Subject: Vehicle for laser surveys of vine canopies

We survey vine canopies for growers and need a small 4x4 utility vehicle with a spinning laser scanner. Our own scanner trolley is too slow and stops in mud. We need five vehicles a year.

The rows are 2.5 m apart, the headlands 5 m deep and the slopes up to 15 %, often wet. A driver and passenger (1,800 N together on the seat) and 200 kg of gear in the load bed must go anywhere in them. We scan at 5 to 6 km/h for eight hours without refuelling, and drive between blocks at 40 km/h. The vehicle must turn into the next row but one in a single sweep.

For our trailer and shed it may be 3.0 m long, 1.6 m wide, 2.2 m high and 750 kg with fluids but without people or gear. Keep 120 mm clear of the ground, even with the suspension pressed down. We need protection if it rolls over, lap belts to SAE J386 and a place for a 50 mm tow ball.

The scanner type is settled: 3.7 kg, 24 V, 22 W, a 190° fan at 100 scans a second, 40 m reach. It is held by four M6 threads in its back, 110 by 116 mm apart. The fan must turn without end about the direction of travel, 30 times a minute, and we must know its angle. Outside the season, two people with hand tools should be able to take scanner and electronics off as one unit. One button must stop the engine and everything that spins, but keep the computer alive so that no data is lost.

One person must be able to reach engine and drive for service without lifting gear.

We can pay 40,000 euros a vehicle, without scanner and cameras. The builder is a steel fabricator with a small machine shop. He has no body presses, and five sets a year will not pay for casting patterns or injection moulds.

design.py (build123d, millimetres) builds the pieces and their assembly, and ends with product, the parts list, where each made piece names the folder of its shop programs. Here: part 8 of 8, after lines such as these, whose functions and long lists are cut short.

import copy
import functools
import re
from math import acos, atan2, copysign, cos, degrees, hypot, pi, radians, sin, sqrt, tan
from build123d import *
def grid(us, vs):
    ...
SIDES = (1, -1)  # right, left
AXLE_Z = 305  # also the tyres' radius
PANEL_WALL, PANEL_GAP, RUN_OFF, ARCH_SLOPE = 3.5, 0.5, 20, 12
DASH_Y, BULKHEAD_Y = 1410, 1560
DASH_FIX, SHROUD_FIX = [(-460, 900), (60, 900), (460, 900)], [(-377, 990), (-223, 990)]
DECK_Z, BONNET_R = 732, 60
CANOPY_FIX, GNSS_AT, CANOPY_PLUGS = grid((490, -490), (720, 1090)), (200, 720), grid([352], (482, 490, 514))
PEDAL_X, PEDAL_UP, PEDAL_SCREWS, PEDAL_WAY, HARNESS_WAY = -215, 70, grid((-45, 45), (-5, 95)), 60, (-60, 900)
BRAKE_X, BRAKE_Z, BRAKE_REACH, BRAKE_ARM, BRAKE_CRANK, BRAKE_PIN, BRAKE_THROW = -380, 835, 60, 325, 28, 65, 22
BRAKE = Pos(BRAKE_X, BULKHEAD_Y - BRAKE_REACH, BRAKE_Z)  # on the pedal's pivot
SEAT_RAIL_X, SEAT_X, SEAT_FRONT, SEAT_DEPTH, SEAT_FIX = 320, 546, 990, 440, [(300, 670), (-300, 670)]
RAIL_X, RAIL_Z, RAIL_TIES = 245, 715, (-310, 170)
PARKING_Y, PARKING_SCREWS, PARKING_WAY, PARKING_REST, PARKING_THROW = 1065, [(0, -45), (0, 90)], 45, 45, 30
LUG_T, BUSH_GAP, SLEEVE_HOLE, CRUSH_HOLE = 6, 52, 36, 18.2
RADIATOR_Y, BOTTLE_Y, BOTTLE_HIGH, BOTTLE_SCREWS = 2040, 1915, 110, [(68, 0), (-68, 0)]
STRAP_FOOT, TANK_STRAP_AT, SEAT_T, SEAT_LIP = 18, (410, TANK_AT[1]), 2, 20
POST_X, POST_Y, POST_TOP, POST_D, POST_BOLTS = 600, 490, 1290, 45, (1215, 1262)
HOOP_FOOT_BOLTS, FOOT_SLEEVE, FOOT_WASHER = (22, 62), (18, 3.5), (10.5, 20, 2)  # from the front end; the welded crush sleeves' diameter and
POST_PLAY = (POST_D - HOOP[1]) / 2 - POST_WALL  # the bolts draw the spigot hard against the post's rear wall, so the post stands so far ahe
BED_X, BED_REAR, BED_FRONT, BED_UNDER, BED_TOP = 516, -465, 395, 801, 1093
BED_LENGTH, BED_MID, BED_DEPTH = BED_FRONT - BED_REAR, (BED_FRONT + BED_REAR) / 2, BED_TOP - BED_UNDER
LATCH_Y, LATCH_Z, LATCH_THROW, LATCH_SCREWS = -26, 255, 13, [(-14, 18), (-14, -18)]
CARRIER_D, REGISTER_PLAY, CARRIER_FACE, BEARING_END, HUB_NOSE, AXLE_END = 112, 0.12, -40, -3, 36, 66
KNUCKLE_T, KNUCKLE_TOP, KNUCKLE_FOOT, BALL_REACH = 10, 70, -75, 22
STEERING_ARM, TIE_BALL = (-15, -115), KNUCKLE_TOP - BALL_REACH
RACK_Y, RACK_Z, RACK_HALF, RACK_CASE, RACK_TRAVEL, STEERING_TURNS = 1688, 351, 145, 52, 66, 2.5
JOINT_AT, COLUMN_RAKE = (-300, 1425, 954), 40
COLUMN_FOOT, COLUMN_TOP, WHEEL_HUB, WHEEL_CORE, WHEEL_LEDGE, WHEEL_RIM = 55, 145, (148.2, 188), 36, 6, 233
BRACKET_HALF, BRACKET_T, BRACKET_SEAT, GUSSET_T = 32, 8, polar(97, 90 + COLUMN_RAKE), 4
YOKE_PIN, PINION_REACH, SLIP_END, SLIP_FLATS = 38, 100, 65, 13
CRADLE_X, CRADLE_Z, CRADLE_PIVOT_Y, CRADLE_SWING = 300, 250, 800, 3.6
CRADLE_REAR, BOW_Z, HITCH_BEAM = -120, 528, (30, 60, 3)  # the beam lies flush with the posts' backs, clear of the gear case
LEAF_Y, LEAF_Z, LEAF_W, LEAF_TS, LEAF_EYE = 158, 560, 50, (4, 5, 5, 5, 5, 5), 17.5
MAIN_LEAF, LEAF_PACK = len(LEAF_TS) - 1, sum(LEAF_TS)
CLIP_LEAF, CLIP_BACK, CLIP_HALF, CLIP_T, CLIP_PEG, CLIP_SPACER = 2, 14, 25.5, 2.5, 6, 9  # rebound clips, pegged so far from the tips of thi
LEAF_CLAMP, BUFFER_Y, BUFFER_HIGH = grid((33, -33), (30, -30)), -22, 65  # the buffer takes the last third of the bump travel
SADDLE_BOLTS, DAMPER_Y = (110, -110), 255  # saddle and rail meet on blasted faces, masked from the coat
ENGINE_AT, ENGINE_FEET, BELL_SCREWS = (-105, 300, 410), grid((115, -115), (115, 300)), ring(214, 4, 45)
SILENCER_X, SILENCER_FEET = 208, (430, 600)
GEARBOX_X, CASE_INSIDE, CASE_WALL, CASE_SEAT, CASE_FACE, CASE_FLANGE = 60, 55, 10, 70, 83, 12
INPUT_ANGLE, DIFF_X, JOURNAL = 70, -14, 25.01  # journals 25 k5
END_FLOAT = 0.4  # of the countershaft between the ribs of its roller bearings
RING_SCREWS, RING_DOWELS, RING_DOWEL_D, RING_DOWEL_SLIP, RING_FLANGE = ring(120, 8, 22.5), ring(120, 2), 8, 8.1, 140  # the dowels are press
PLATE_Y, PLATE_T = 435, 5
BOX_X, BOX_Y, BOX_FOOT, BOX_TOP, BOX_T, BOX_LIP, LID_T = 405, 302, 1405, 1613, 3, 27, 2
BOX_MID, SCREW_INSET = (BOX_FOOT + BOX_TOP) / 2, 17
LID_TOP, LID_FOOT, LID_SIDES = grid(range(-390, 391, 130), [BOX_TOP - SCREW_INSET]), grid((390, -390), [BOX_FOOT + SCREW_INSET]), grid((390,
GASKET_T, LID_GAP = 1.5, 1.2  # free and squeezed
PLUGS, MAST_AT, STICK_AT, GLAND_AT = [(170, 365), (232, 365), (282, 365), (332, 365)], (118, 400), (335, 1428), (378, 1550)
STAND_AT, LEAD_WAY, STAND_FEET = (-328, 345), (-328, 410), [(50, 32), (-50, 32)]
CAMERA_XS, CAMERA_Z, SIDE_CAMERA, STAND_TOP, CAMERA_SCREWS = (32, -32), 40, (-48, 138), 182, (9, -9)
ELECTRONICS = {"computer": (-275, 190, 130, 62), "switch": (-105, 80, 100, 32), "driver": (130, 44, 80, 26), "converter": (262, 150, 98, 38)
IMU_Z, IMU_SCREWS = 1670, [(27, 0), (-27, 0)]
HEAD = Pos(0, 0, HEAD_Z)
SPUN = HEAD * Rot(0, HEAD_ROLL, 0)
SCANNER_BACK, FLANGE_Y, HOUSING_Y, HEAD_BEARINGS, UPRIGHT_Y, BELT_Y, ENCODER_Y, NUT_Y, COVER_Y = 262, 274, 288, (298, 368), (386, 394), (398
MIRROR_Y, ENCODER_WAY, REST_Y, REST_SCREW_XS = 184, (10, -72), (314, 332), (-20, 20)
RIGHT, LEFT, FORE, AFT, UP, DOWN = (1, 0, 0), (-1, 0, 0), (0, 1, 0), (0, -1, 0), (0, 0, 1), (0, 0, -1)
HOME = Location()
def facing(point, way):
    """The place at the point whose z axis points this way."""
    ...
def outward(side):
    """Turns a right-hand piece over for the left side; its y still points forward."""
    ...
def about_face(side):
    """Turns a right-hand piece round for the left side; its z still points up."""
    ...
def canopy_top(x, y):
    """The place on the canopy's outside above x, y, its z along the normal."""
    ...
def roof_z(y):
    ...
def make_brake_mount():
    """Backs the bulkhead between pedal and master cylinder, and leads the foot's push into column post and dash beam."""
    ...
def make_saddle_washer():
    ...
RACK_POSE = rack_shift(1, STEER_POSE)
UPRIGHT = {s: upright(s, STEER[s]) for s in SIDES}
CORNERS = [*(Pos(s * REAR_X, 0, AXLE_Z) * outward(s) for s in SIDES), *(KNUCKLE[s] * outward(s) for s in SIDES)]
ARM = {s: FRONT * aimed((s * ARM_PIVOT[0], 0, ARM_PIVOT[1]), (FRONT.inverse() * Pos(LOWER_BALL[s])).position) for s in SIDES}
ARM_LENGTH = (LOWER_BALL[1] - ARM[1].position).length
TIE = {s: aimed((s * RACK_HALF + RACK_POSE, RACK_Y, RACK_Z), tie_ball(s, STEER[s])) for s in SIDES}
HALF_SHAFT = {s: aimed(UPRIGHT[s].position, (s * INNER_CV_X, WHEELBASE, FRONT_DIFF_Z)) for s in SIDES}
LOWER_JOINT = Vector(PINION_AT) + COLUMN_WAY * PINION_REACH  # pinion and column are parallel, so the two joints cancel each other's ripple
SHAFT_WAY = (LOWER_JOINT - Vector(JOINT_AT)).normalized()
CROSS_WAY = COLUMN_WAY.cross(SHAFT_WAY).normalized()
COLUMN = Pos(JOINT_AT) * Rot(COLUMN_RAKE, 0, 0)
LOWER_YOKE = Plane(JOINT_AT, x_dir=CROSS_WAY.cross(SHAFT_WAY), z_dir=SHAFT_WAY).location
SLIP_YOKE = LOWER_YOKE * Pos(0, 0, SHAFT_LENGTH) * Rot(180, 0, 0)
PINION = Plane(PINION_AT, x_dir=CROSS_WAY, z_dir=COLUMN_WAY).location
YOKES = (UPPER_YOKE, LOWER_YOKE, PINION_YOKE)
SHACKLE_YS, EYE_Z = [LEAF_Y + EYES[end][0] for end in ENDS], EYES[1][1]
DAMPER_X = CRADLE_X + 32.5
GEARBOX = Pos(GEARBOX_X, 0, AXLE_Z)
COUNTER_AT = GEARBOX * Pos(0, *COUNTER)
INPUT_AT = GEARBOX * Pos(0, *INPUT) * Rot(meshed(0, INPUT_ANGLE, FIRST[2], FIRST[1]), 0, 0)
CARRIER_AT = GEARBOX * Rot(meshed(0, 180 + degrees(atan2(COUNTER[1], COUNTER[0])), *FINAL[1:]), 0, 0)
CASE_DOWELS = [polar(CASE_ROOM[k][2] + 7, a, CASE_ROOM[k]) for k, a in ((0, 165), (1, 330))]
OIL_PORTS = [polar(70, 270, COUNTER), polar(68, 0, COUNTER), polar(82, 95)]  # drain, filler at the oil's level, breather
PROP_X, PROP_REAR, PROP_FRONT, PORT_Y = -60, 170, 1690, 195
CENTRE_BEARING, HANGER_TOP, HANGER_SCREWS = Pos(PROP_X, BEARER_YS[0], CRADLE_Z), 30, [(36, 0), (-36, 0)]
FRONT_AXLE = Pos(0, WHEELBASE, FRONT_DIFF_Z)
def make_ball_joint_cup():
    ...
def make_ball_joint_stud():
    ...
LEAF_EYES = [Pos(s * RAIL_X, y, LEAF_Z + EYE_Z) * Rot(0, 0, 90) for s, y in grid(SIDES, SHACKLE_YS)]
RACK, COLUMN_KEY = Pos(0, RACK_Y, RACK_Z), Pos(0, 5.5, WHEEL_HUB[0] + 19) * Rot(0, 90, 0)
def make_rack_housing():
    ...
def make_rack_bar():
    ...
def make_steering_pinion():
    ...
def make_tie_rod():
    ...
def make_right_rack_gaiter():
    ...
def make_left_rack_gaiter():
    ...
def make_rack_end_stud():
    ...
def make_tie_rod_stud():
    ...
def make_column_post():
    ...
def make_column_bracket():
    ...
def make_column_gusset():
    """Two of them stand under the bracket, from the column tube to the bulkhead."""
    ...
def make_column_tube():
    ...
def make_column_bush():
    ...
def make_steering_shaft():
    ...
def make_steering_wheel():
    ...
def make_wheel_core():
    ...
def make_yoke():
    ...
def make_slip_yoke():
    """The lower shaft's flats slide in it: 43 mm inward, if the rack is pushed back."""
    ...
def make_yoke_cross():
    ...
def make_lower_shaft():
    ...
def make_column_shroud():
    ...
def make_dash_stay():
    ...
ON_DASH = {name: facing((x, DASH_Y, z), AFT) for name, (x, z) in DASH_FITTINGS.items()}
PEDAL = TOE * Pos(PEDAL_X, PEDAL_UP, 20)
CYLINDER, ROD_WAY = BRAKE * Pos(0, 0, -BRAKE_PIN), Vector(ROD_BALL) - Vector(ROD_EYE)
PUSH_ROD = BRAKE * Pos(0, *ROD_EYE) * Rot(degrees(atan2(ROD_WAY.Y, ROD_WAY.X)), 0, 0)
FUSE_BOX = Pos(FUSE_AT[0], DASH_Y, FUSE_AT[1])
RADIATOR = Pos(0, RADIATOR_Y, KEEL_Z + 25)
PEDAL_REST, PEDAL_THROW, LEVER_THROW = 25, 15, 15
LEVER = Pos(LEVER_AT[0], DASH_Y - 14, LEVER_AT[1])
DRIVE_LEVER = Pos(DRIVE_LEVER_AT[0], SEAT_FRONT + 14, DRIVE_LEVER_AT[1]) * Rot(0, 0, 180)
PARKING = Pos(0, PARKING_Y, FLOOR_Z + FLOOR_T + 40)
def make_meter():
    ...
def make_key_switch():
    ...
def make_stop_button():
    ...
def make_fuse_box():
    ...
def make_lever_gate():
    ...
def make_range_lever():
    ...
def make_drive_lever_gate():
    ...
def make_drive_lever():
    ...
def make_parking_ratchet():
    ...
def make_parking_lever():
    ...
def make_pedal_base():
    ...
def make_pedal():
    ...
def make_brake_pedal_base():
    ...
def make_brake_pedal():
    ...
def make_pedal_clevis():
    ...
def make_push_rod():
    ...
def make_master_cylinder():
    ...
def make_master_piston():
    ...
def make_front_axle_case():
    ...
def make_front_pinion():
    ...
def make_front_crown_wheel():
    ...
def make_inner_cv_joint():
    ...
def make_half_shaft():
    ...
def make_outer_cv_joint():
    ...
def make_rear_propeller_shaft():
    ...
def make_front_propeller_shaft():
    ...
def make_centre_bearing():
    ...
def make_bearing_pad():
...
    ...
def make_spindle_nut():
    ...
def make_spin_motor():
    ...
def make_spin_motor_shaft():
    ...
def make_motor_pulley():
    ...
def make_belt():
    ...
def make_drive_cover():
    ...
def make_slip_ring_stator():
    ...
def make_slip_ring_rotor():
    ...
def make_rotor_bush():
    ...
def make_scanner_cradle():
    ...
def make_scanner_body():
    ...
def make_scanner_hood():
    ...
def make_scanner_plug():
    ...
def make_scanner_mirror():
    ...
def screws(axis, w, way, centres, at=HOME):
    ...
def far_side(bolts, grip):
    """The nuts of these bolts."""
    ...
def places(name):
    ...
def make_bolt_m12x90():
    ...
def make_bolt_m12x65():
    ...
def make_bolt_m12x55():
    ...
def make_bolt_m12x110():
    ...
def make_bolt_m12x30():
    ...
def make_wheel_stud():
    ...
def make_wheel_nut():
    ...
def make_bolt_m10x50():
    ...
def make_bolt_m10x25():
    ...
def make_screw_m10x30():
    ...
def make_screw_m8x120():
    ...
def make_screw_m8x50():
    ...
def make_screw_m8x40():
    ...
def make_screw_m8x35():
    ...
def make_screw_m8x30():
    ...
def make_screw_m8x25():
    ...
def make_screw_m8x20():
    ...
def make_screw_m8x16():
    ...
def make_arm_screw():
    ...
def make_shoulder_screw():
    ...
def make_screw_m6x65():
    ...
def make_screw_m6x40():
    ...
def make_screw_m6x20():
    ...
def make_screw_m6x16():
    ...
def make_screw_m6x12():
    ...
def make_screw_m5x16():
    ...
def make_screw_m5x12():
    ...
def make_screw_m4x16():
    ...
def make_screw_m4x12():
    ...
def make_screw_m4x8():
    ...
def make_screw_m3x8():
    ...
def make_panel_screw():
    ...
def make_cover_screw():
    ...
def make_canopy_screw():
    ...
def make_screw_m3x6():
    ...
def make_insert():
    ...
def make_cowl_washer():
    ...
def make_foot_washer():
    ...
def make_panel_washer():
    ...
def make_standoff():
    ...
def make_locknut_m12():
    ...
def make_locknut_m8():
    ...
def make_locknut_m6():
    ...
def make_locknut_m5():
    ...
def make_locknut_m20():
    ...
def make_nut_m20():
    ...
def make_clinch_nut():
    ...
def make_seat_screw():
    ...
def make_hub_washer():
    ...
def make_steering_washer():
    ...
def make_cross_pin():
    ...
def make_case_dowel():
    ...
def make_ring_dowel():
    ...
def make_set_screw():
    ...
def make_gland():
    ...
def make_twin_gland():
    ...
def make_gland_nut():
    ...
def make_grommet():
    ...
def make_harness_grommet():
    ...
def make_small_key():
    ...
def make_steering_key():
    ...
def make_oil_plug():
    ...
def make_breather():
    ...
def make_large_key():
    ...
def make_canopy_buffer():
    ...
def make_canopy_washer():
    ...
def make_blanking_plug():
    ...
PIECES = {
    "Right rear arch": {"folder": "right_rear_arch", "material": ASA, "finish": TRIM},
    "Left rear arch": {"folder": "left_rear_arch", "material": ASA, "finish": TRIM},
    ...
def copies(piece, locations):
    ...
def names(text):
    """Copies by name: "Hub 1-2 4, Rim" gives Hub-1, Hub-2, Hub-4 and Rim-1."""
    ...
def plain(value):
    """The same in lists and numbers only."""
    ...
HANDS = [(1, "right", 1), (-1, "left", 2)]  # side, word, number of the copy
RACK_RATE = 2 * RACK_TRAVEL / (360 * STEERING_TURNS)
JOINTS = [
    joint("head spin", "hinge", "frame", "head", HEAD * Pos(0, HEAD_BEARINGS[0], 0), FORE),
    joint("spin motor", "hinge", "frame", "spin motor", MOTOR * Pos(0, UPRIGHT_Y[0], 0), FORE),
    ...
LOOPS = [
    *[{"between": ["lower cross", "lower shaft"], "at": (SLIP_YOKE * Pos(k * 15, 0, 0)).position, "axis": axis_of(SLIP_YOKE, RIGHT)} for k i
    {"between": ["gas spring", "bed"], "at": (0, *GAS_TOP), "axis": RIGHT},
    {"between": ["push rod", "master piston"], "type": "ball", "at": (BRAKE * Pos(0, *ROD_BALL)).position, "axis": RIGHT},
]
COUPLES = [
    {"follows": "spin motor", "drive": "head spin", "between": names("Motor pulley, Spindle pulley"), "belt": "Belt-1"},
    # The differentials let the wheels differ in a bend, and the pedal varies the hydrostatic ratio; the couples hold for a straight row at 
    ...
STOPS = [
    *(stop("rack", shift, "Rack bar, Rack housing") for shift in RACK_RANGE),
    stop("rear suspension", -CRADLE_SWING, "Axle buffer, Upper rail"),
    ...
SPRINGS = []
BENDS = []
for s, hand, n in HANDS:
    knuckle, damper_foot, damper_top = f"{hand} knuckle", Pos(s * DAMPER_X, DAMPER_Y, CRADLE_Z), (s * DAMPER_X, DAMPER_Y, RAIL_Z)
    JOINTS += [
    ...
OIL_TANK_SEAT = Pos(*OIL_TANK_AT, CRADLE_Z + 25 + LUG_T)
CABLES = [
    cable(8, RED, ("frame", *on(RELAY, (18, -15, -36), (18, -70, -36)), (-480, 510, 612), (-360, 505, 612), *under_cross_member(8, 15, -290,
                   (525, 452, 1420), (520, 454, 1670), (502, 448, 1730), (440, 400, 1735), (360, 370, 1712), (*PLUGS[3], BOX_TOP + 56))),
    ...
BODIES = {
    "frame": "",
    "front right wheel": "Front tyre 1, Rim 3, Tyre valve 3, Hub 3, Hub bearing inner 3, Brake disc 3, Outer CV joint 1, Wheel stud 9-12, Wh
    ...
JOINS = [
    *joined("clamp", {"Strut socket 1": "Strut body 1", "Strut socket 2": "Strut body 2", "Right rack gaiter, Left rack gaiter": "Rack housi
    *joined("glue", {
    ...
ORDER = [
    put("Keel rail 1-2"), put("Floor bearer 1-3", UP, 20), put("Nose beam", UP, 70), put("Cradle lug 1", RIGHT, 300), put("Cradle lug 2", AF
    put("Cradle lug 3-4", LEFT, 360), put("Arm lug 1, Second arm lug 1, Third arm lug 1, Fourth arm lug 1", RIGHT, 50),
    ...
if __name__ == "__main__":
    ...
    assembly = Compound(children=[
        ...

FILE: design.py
        *copies(make_ball_joint_cup(), [ARM[s] * Pos(ARM_LENGTH, 0, 0) for s in SIDES]),  # Ball joint cup
        *copies(make_ball_joint_stud(), [UPRIGHT[s] * Pos(0, 0, KNUCKLE_FOOT - KNUCKLE_T - BALL_REACH) for s in SIDES]),  # Ball joint stud
        RACK * make_rack_housing(),  # Rack housing-1
        RACK * Pos(RACK_POSE, 0, 0) * make_rack_bar(),  # Rack bar-1
        PINION * make_steering_pinion(),  # Steering pinion-1
        *copies(make_tie_rod(), [TIE[s] for s in SIDES]),  # Tie rod
        RACK * make_right_rack_gaiter(),  # Right rack gaiter-1
        RACK * outward(-1) * make_left_rack_gaiter(),  # Left rack gaiter-1
        *copies(make_rack_end_stud(), [RACK * Pos(RACK_POSE + s * RACK_HALF, 0, 0) * outward(s) for s in SIDES]),  # Rack end stud
        *copies(make_tie_rod_stud(), [UPRIGHT[s] * Pos(s * STEERING_ARM[0], STEERING_ARM[1], TIE_BALL) for s in SIDES]),  # Tie rod stud
        Pos(JOINT_AT[0], BULKHEAD_Y + 20, DECK_Z) * make_column_post(),  # Column post-1
        Pos(JOINT_AT) * make_column_bracket(),  # Column bracket-1
        *copies(make_column_gusset(), [Pos(JOINT_AT) * Pos(k * (16.5 + GUSSET_T / 2), 0, 0) for k in SIDES]),  # Column gusset
        COLUMN * Pos(0, 0, COLUMN_FOOT) * make_column_tube(),  # Column tube-1
        *copies(make_column_bush(), [COLUMN * place for place in (Pos(0, 0, COLUMN_FOOT), facing((0, 0, COLUMN_TOP), DOWN))]),  # Column bush
        COLUMN * make_steering_shaft(),  # Steering shaft-1
        COLUMN * Rot(0, 0, 90) * make_steering_wheel(),  # Steering wheel-1
        COLUMN * Pos(0, 0, WHEEL_HUB[0]) * Rot(0, 0, 90) * make_wheel_core(),  # Wheel core-1
        *copies(make_yoke(), YOKES),  # Yoke
        SLIP_YOKE * make_slip_yoke(),  # Slip yoke-1
        *copies(make_yoke_cross(), [Plane(at, x_dir=CROSS_WAY, z_dir=SHAFT_WAY).location for at in (JOINT_AT, LOWER_JOINT)]),  # Yoke cross
        LOWER_YOKE * make_lower_shaft(),  # Lower shaft-1
        Pos(JOINT_AT) * make_column_shroud(),  # Column shroud-1
        *copies(make_dash_stay(), [Pos(x, DASH_Y + PANEL_WALL, z) for x, z in DASH_FIX]),  # Dash stay
        ON_DASH["meter"] * make_meter(),  # Meter-1
        ON_DASH["key"] * make_key_switch(),  # Key switch-1
        ON_DASH["stop"] * make_stop_button(),  # Stop button-1
        LEVER * make_lever_gate(),  # Lever gate-1
        LEVER * Rot(40, 0, 0) * make_range_lever(),  # Range lever-1
        DRIVE_LEVER * make_drive_lever_gate(),  # Drive lever gate-1
        DRIVE_LEVER * Rot(40 - LEVER_THROW, 0, 0) * make_drive_lever(),  # Drive lever-1
        PARKING * make_parking_ratchet(),  # Parking ratchet-1
        PARKING * Rot(PARKING_REST, 0, 0) * make_parking_lever(),  # Parking lever-1
        PEDAL * make_pedal_base(),  # Pedal base-1
        PEDAL * Rot(PEDAL_REST, 0, 0) * make_pedal(),  # Pedal-1
        BRAKE * make_brake_pedal_base(),  # Brake pedal base-1
        BRAKE * Rot(-BRAKE_THROW / 2, 0, 0) * make_brake_pedal(),  # Brake pedal-1
        PUSH_ROD * make_push_rod(),  # Push rod-1
        PUSH_ROD * make_pedal_clevis(),  # Pedal clevis-1
        CYLINDER * make_master_cylinder(),  # Master cylinder-1
        CYLINDER * make_master_piston(),  # Master piston-1
        HOME * make_brake_mount(),  # Brake mount-1
        FUSE_BOX * make_fuse_box(),  # Fuse box-1
        FRONT_AXLE * make_front_axle_case(),  # Front axle case-1
        Pos(PROP_X, PROP_FRONT, CRADLE_Z) * Rot(0, 0, 90) * make_front_pinion(),  # Front pinion-1
        FRONT_AXLE * make_front_crown_wheel(),  # Front crown wheel-1
        *copies(make_inner_cv_joint(), [FRONT_AXLE * outward(s) for s in SIDES]),  # Inner CV joint
        *copies(make_half_shaft(), [HALF_SHAFT[s] for s in SIDES]),  # Half-shaft
        *copies(make_outer_cv_joint(), CORNERS[2:]),  # Outer CV joint
        Pos(PROP_X, CRADLE_PIVOT_Y, CRADLE_Z) * Rot(0, 0, -90) * make_rear_propeller_shaft(),  # Rear propeller shaft-1
        Pos(PROP_X, CRADLE_PIVOT_Y, CRADLE_Z) * Rot(0, 0, 90) * make_front_propeller_shaft(),  # Front propeller shaft-1
        CENTRE_BEARING * make_centre_bearing(),  # Centre bearing-1
        CENTRE_BEARING * make_bearing_pad(),  # Bearing pad-1
        *copies(make_cradle_rail(), [Pos(s * CRADLE_X, 0, CRADLE_Z) for s in SIDES]),  # Cradle rail
        *copies(make_cradle_post(), [Pos(s * CRADLE_X, y, CRADLE_Z + 25) for s, y in grid(SIDES, (CRADLE_REAR, LEAF_Y))]),  # Cradle post
        *copies(make_cradle_tie(), [Pos(s * CRADLE_X, 0, LEAF_Z - 40) for s in SIDES]),  # Cradle tie
        Pos(0, CRADLE_REAR - 20 + HITCH_BEAM[0] / 2, CRADLE_Z + 25 + HITCH_BEAM[1] / 2) * make_hitch_beam(),  # Hitch beam-1
        Pos(0, CRADLE_REAR, BOW_Z) * make_bow_tube(),  # Bow tube-1
        Pos(0, CRADLE_REAR - 20, CRADLE_Z + 50) * make_v_brace(),  # V brace-1
        Pos(0, CRADLE_REAR - 20 - LUG_T, CRADLE_Z + 50) * make_hitch_plate(),  # Hitch plate-1
        CROSS_TUBE * make_cradle_cross_tube(),  # Cradle cross tube-1
        *copies(make_cradle_tube_cap(), [CROSS_TUBE * Pos(s * (CRADLE_X + 20), 0, 0) * about_face(s) for s in SIDES]),  # Cradle tube cap
        Pos(0, 0, CRADLE_Z + 25) * make_engine_plate(),  # Engine plate-1
        *copies(make_spring_seat(), SPRING_SEATS),  # Spring seat
        *copies(make_short_leaf(), LEAF_PACKS),  # Short leaf
        *copies(make_second_leaf(), LEAF_PACKS),  # Second leaf
        *copies(make_middle_leaf(), LEAF_PACKS),  # Middle leaf
        *copies(make_fourth_leaf(), LEAF_PACKS),  # Fourth leaf
        *copies(make_fifth_leaf(), LEAF_PACKS),  # Fifth leaf
        *copies(make_main_leaf(), LEAF_PACKS),  # Main leaf
        *copies(make_rebound_clip(), CLIPS),  # Rebound clip
        *copies(make_clip_spacer(), far_side(places("Screw M6x65"), CLIP_T)),  # Clip spacer
        *copies(make_eye_bush(), LEAF_EYES),  # Eye bush
        *copies(make_leaf_clamp(), [Pos(s * RAIL_X, LEAF_Y, LEAF_Z + LEAF_PACK) for s in SIDES]),  # Leaf clamp
        *copies(make_axle_buffer(), [Pos(s * RAIL_X, LEAF_Y + BUFFER_Y, LEAF_Z + LEAF_PACK + 10) for s in SIDES]),  # Axle buffer
        *copies(make_shackle(), [Pos(s * RAIL_X + k * (BUSH_GAP + LUG_T) / 2, y, RAIL_Z) for s, y in grid(SIDES, SHACKLE_YS) for k in SIDES]),  # Shackle
        *copies(make_damper_body(), [Pos(s * DAMPER_X, DAMPER_Y, CRADLE_Z) for s in SIDES]),  # Damper body
        *copies(make_damper_rod(), [Pos(s * DAMPER_X, DAMPER_Y, RAIL_Z) for s in SIDES]),  # Damper rod
        *copies(make_eye_sleeve(), [Pos(s * (CRADLE_X + 20), DAMPER_Y, z) * outward(s) for z, s in grid((RAIL_Z, CRADLE_Z), SIDES)]),  # Eye sleeve
        GEARBOX * make_right_gear_case(),  # Right gear case-1
        GEARBOX * make_left_gear_case(),  # Left gear case-1
        INPUT_AT * make_input_shaft(),  # Input shaft-1
        COUNTER_AT * make_countershaft(),  # Countershaft-1
        COUNTER_AT * make_first_wheel(),  # First wheel-1
        COUNTER_AT * make_wheel_spacer(),  # Wheel spacer-1
        CARRIER_AT * make_final_wheel(),  # Final wheel-1
        CARRIER_AT * make_differential_cage(),  # Differential cage-1
        *copies(make_side_gear(), [GEARBOX * Pos(DIFF_X, 0, 0) * outward(s) for s in SIDES]),  # Side gear
        *copies(make_gear_bearing_outer(), [INPUT_AT * seat for seat in CASE_SEATS]),  # Gear bearing outer
        *copies(make_gear_bearing_inner(), [INPUT_AT * seat for seat in CASE_SEATS]),  # Gear bearing inner
        *copies(make_roller_bearing_outer(), [COUNTER_AT * seat for seat in CASE_SEATS]),  # Roller bearing outer
        *copies(make_roller_bearing_inner(), [COUNTER_AT * Pos(-END_FLOAT, 0, 0) * CASE_SEATS[0], COUNTER_AT * CASE_SEATS[1]]),  # Roller bearing inner
        *copies(make_large_bearing_outer(), LARGE_BEARINGS),  # Large bearing outer
        *copies(make_large_bearing_inner(), LARGE_BEARINGS),  # Large bearing inner
        *copies(make_axle_seal(), [GEARBOX * facing((s * (CASE_SEAT + 0.5), 0, 0), (s, 0, 0)) for s in SIDES]),  # Axle seal
        *copies(make_stub_seal(), [at * facing((-CASE_SEAT - 0.5, 0, 0), LEFT) for at in (COUNTER_AT, INPUT_AT)]),  # Stub seal
        CORNERS[0] * Pos(CARRIER_FACE - 10, 0, 0) * make_right_axle_tube(),  # Right axle tube-1
        CORNERS[1] * Pos(CARRIER_FACE - 10, 0, 0) * make_left_axle_tube(),  # Left axle tube-1
        *copies(make_axle_flange(), [GEARBOX * outward(s) * Pos(CASE_FACE, 0, 0) for s in SIDES]),  # Axle flange
        *copies(make_brake_plate(), [corner * Pos(CARRIER_FACE, 0, 0) for corner in CORNERS[:2]]),  # Brake plate
        *copies(make_axle_saddle(), [Pos(s * (CRADLE_X + 20), 0, AXLE_Z) * about_face(s) for s in SIDES]),  # Axle saddle
        CORNERS[0] * make_right_axle_shaft(),  # Right axle shaft-1
        CORNERS[1] * make_left_axle_shaft(),  # Left axle shaft-1
        *copies(make_thrust_ring(), [corner * Pos(CARRIER_FACE, 0, 0) for corner in CORNERS[:2]]),  # Thrust ring
        GEARBOX * make_take_off_case(),  # Take-off case-1
        COUNTER_AT * make_take_off_sleeve(),  # Take-off sleeve-1
        GEARBOX * make_hydrostatic_case(),  # Hydrostatic case-1
        INPUT_AT * make_hydrostatic_motor_shaft(),  # Hydrostatic motor shaft-1
        Pos(ENGINE_AT) * make_hydrostatic_pump_shaft(),  # Hydrostatic pump shaft-1
        Pos(ENGINE_AT) * make_engine(),  # Engine-1
        Pos(ENGINE_AT) * make_crankshaft(),  # Crankshaft-1
        Pos(SILENCER_X, 0, CRADLE_Z + 25 + LUG_T) * make_silencer(),  # Silencer-1
        RADIATOR * make_radiator(),  # Radiator-1
        RADIATOR * make_oil_cooler(),  # Oil cooler-1

        OIL_TANK_SEAT * make_oil_tank(),  # Oil tank-1
        Pos(0, BOTTLE_Y, DECK_Z) * make_expansion_bottle(),  # Expansion bottle-1
        HOME * make_back_plate(),  # Back plate-1
        Pos(0, 0, BOX_TOP) * make_box_top(),  # Box top-1
        Pos(0, 0, BOX_FOOT) * make_box_bottom(),  # Box bottom-1
        Pos(BOX_X, 0, 0) * make_right_box_end(),  # Right box end-1
        Pos(-BOX_X, 0, 0) * make_left_box_end(),  # Left box end-1
        *copies(make_lid_tab(), [Pos(x, BOX_Y, z) * outward(s) for s, (x, z) in zip(SIDES, LID_SIDES)]),  # Lid tab
        Pos(0, BOX_Y - LID_GAP, 0) * make_box_lid(),  # Box lid-1
        Pos(0, BOX_Y, 0) * make_lid_gasket(),  # Lid gasket-1
        *copies(make_clamp_saddle(), CLAMPS),  # Clamp saddle
        *copies(make_clamp_cap(), CLAMPS),  # Clamp cap
        *copies(make_clamp_liner(), [clamp * about_face(k) for k in SIDES for clamp in CLAMPS]),  # Clamp liner
        *copies(make_clamp_handle(), [clamp * facing((52, -38, 0), RIGHT) for clamp in CLAMPS[:2]]),  # Clamp handle
        Pos(ELECTRONICS["computer"][0], PLATE_Y, BOX_MID) * make_computer(),  # Computer-1
        Pos(ELECTRONICS["switch"][0], PLATE_Y, BOX_MID) * make_network_switch(),  # Network switch-1
        Pos(ELECTRONICS["driver"][0], PLATE_Y, BOX_MID) * make_motor_driver(),  # Motor driver-1
        Pos(ELECTRONICS["converter"][0], PLATE_Y, BOX_MID) * make_converter(),  # Converter-1
        BOARD_AT * make_power_board(),  # Power board-1
        Pos(0, PLATE_Y + PLATE_T, IMU_Z) * make_inertial_unit(),  # Inertial unit-1
        canopy_top(*GNSS_AT) * make_satellite_receiver(),  # Satellite receiver-1
        Pos(*PLUGS[0], BOX_TOP) * make_motor_plug(),  # Motor plug-1
        Pos(*PLUGS[1], BOX_TOP) * make_data_plug(),  # Data plug-1
        Pos(*PLUGS[2], BOX_TOP) * make_encoder_plug(),  # Encoder plug-1
        Pos(*PLUGS[3], BOX_TOP) * make_panel_plug(),  # Panel plug-1
        Pos(*MAST_AT, BOX_TOP) * make_mast_antenna(),  # Mast antenna-1
        facing((BOX_X + BOX_T, *STICK_AT), RIGHT) * make_stick_antenna(),  # Stick antenna-1
        STAND * make_camera_stand(),  # Camera stand-1
        *copies(make_camera(), [STAND * Pos(x, 8, CAMERA_Z) for x in CAMERA_XS]),  # Camera
        STAND * Pos(SIDE_CAMERA[0], 8, SIDE_CAMERA[1]) * make_thermal_camera(),  # Thermal camera-1
        STAND * Pos(9, -12, STAND_TOP) * make_light_sensor(),  # Light sensor-1
        Pos(0, 0, BOX_TOP) * make_head_base(),  # Head base-1
        HEAD * make_head_upright(),  # Head upright-1
        HEAD * make_head_housing(),  # Head housing-1
        HEAD * make_head_rest(),  # Head rest-1
        SPUN * make_spindle(),  # Spindle-1
        SPUN * make_bearing_spacer(),  # Bearing spacer-1
        HEAD * facing((0, HOUSING_Y + 1, 0), FORE) * make_spindle_seal(),  # Spindle seal-1
        SPUN * make_spindle_pulley(),  # Spindle pulley-1
        SPUN * facing((0, ENCODER_Y, 0), AFT) * make_pulley_flange(),  # Pulley flange-1
        SPUN * facing((0, ENCODER_Y, 0), FORE) * make_encoder_ring(),  # Encoder ring-1
        HEAD * make_encoder_reader(),  # Encoder reader-1
        HEAD * facing((ENCODER_WAY[0], UPRIGHT_Y[0], ENCODER_WAY[1]), FORE) * make_lead_bush(),  # Lead bush-1
        SPUN * Pos(0, NUT_Y, 0) * make_spindle_nut(),  # Spindle nut-1
        MOTOR * make_spin_motor(),  # Spin motor-1
        MOTOR * make_spin_motor_shaft(),  # Spin motor shaft-1
        MOTOR * make_motor_pulley(),  # Motor pulley-1
        HEAD * make_belt(),  # Belt-1
        HEAD * make_drive_cover(),  # Drive cover-1
        HEAD * make_slip_ring_stator(),  # Slip ring stator-1
        SPUN * make_slip_ring_rotor(),  # Slip ring rotor-1
        SPUN * facing((0, COVER_Y - 47.5, 0), FORE) * make_rotor_bush(),  # Rotor bush-1
        SPUN * make_scanner_cradle(),  # Scanner cradle-1
        SPUN * make_scanner_body(),  # Scanner body-1
        SPUN * make_scanner_hood(),  # Scanner hood-1
        SPUN * make_scanner_plug(),  # Scanner plug-1
        SPUN * Pos(0, MIRROR_Y, 0) * make_scanner_mirror(),  # Scanner mirror-1
        *copies(make_bolt_m12x90(), places("Bolt M12x90")),  # Bolt M12x90
        *copies(make_bolt_m12x65(), places("Bolt M12x65")),  # Bolt M12x65
        *copies(make_bolt_m12x55(), places("Bolt M12x55")),  # Bolt M12x55
        *copies(make_bolt_m12x110(), places("Bolt M12x110")),  # Bolt M12x110
        *copies(make_bolt_m12x30(), places("Bolt M12x30")),  # Bolt M12x30
        *copies(make_wheel_stud(), places("Wheel stud")),  # Wheel stud
        *copies(make_wheel_nut(), places("Wheel nut")),  # Wheel nut
        *copies(make_bolt_m10x50(), places("Bolt M10x50")),  # Bolt M10x50
        *copies(make_bolt_m10x25(), places("Bolt M10x25")),  # Bolt M10x25
        *copies(make_screw_m10x30(), places("Screw M10x30")),  # Screw M10x30
        *copies(make_screw_m8x120(), places("Screw M8x120")),  # Screw M8x120
        *copies(make_screw_m8x50(), places("Screw M8x50")),  # Screw M8x50
        *copies(make_screw_m8x40(), places("Screw M8x40")),  # Screw M8x40
        *copies(make_screw_m8x35(), places("Screw M8x35")),  # Screw M8x35
        *copies(make_screw_m8x30(), places("Screw M8x30")),  # Screw M8x30
        *copies(make_screw_m8x25(), places("Screw M8x25")),  # Screw M8x25
        *copies(make_screw_m8x20(), places("Screw M8x20")),  # Screw M8x20
        *copies(make_screw_m8x16(), places("Screw M8x16")),  # Screw M8x16
        *copies(make_arm_screw(), places("Arm screw")),  # Arm screw
        *copies(make_shoulder_screw(), places("Shoulder screw")),  # Shoulder screw
        *copies(make_screw_m6x65(), places("Screw M6x65")),  # Screw M6x65
        *copies(make_screw_m6x40(), places("Screw M6x40")),  # Screw M6x40
        *copies(make_screw_m6x20(), places("Screw M6x20")),  # Screw M6x20
        *copies(make_screw_m6x16(), places("Screw M6x16")),  # Screw M6x16
        *copies(make_screw_m6x12(), places("Screw M6x12")),  # Screw M6x12
        *copies(make_screw_m5x16(), places("Screw M5x16")),  # Screw M5x16
        *copies(make_screw_m5x12(), places("Screw M5x12")),  # Screw M5x12
        *copies(make_screw_m4x16(), places("Screw M4x16")),  # Screw M4x16
        *copies(make_screw_m4x12(), places("Screw M4x12")),  # Screw M4x12
        *copies(make_screw_m4x8(), places("Screw M4x8")),  # Screw M4x8
        *copies(make_screw_m3x8(), places("Screw M3x8")),  # Screw M3x8
        *copies(make_panel_screw(), places("Panel screw")),  # Panel screw
        *copies(make_cover_screw(), places("Cover screw")),  # Cover screw
        *copies(make_canopy_screw(), places("Canopy screw")),  # Canopy screw
        *copies(make_screw_m3x6(), places("Screw M3x6")),  # Screw M3x6
        *copies(make_insert(), places("Insert")),  # Insert
        *copies(make_cowl_washer(), [place * Pos(0, 0, -1.6) for place in places("Screw M6x12")]),  # Cowl washer
        *copies(make_foot_washer(), [place * Pos(0, 0, -FOOT_WASHER[2]) for place in places("Bolt M10x50")]),  # Foot washer
        *copies(make_saddle_washer(), [Pos(s * POST_X, POST_Y + POST_PLAY, z) for s, z in grid(SIDES, POST_BOLTS)]),  # Saddle washer
        *copies(make_panel_washer(), places("Panel washer")),  # Panel washer
        *copies(make_standoff(), places("Standoff")),  # Standoff
        *copies(make_locknut_m12(), places("Locknut M12")),  # Locknut M12
        *copies(make_locknut_m8(), places("Locknut M8")),  # Locknut M8
        *copies(make_locknut_m6(), places("Locknut M6")),  # Locknut M6
        *copies(make_locknut_m5(), places("Locknut M5")),  # Locknut M5
        *copies(make_locknut_m20(), places("Locknut M20")),  # Locknut M20
        *copies(make_nut_m20(), places("Nut M20")),  # Nut M20
        *copies(make_clinch_nut(), places("Clinch nut")),  # Clinch nut
        *copies(make_seat_screw(), screws("y", SEAT_FRONT + SEAT_T, 1, SEAT_FIX)),  # Seat screw
        *copies(make_hub_washer(), [corner * facing((HUB_NOSE, 0, 0), RIGHT) for corner in CORNERS]),  # Hub washer
        COLUMN * Pos(0, 0, WHEEL_HUB[1]) * make_steering_washer(),  # Steering washer-1
        *copies(make_cross_pin(), [at * facing((-15, 0, YOKE_PIN), RIGHT) for at in YOKES]),  # Cross pin
        *copies(make_case_dowel(), screws("x", -8, 1, CASE_DOWELS, GEARBOX)),  # Case dowel
        *copies(make_ring_dowel(), screws("x", 0, -1, RING_DOWELS, CARRIER_AT)),  # Ring dowel
        MOTOR * Pos(0, ENCODER_Y + 3, 8.5) * make_set_screw(),  # Set screw-1
        GLAND * make_gland(),  # Gland-1
        TWIN_GLAND * make_twin_gland(),  # Twin gland-1
        far_side([TWIN_GLAND], BOX_T)[0] * make_gland_nut(),  # Gland nut-1
        Pos(*STAND_AT, BOX_FOOT) * make_grommet(),  # Grommet-1
        facing((HARNESS_WAY[0], BULKHEAD_Y, HARNESS_WAY[1]), AFT) * make_harness_grommet(),  # Harness grommet-1
        SPUN * SPINDLE_KEY * make_small_key(),  # Small key-1
        COLUMN * COLUMN_KEY * make_steering_key(),  # Steering key-1
        *copies(make_oil_plug(), screws("x", CASE_INSIDE + CASE_WALL, 1, OIL_PORTS[:2], GEARBOX)),  # Oil plug
        GEARBOX * facing((CASE_INSIDE + CASE_WALL, *OIL_PORTS[2]), RIGHT) * make_breather(),  # Breather-1
        COUNTER_AT * WHEEL_KEY * make_large_key(),  # Large key-1
        *copies(make_canopy_buffer(), [Pos(x, y, roof_z(y) + 15) for x, y in CANOPY_FIX]),  # Canopy buffer
        *copies(make_canopy_washer(), [canopy_top(x, y) for x, y in CANOPY_FIX]),  # Canopy washer
        *copies(make_blanking_plug(), places("Blanking plug")),  # Blanking plug
    ])

    product = plain({
        "name": "Vineyard canopy scanning vehicle",
        "yearly": 5,
        "pieces": PIECES,
        "bodies": {body: names(text) if text else [] for body, text in BODIES.items()},
        "joins": JOINS,
        "joints": JOINTS,
        "loops": LOOPS,
        "couples": COUPLES,
        "stops": STOPS,
        "springs": SPRINGS,
        "bends": BENDS,
        "drives": [
            # One engine drives all four wheels: torque is theirs together at short pump stroke, speed is at full stroke, the brake is the driver's
            {"joint": "rear right wheel", "by": names("Engine, Crankshaft"), "rated": 700, "peak": 900, "speed": 2100, "brake": True},
            {"joint": "head spin", "by": names("Spin motor, Spin motor shaft"), "rated": 3, "peak": 6, "speed": 180},
            {"joint": "mirror", "by": names("Scanner body, Scanner mirror"), "rated": 0.01, "peak": 0.03, "speed": 36000},
        ],
        "tools": [{"on": "Scanner body-1", "at": (SPUN * Pos(-32, MIRROR_Y, 0)).position, "payload_kg": 0}, {"on": "Bed pan-1", "at": (0, BED_MID, BED_UNDER + 2), "payload_kg": 200}],
        "rolls": {"along": FORE, "wheels": [[f"{end} {hand} wheel", f"{end.title()} tyre-{n}"] for end in ("rear", "front") for _, hand, n in HANDS], "driven_by": "rear right wheel"},
        "cables": CABLES,
        "order": ORDER,
        "carries": [{"on": ["Bed pan-1"], "newtons": 1960}, {"on": ["Seat cushion-1"], "newtons": 1800}],
        "show": [
            {"move": {"steering": -RACK_POSE / RACK_RATE, "right suspension": 0, "left suspension": 0, "head spin": 180, "mirror": 720}, "seconds": 1},
            {"move": {"rear right wheel": -360, "head spin": 720, "mirror": 2880}, "seconds": 3, "steady": True},
            {"move": {"right latch": LATCH_THROW, "left latch": LATCH_THROW, "bed latch": LATCH_THROW}, "seconds": 0.3},
            {"move": {"tailgate": 90}, "seconds": 0.7},
            {"move": {"bed tilt": 25}, "seconds": 1},
        ],
        "spec": {"size": [2690, 1390, 1950], "grams": 660000},  # width with the wheels straight; the mass is an estimate: 620 kg of vehicle with its fluids, 40 kg of canopy and sensors
    })
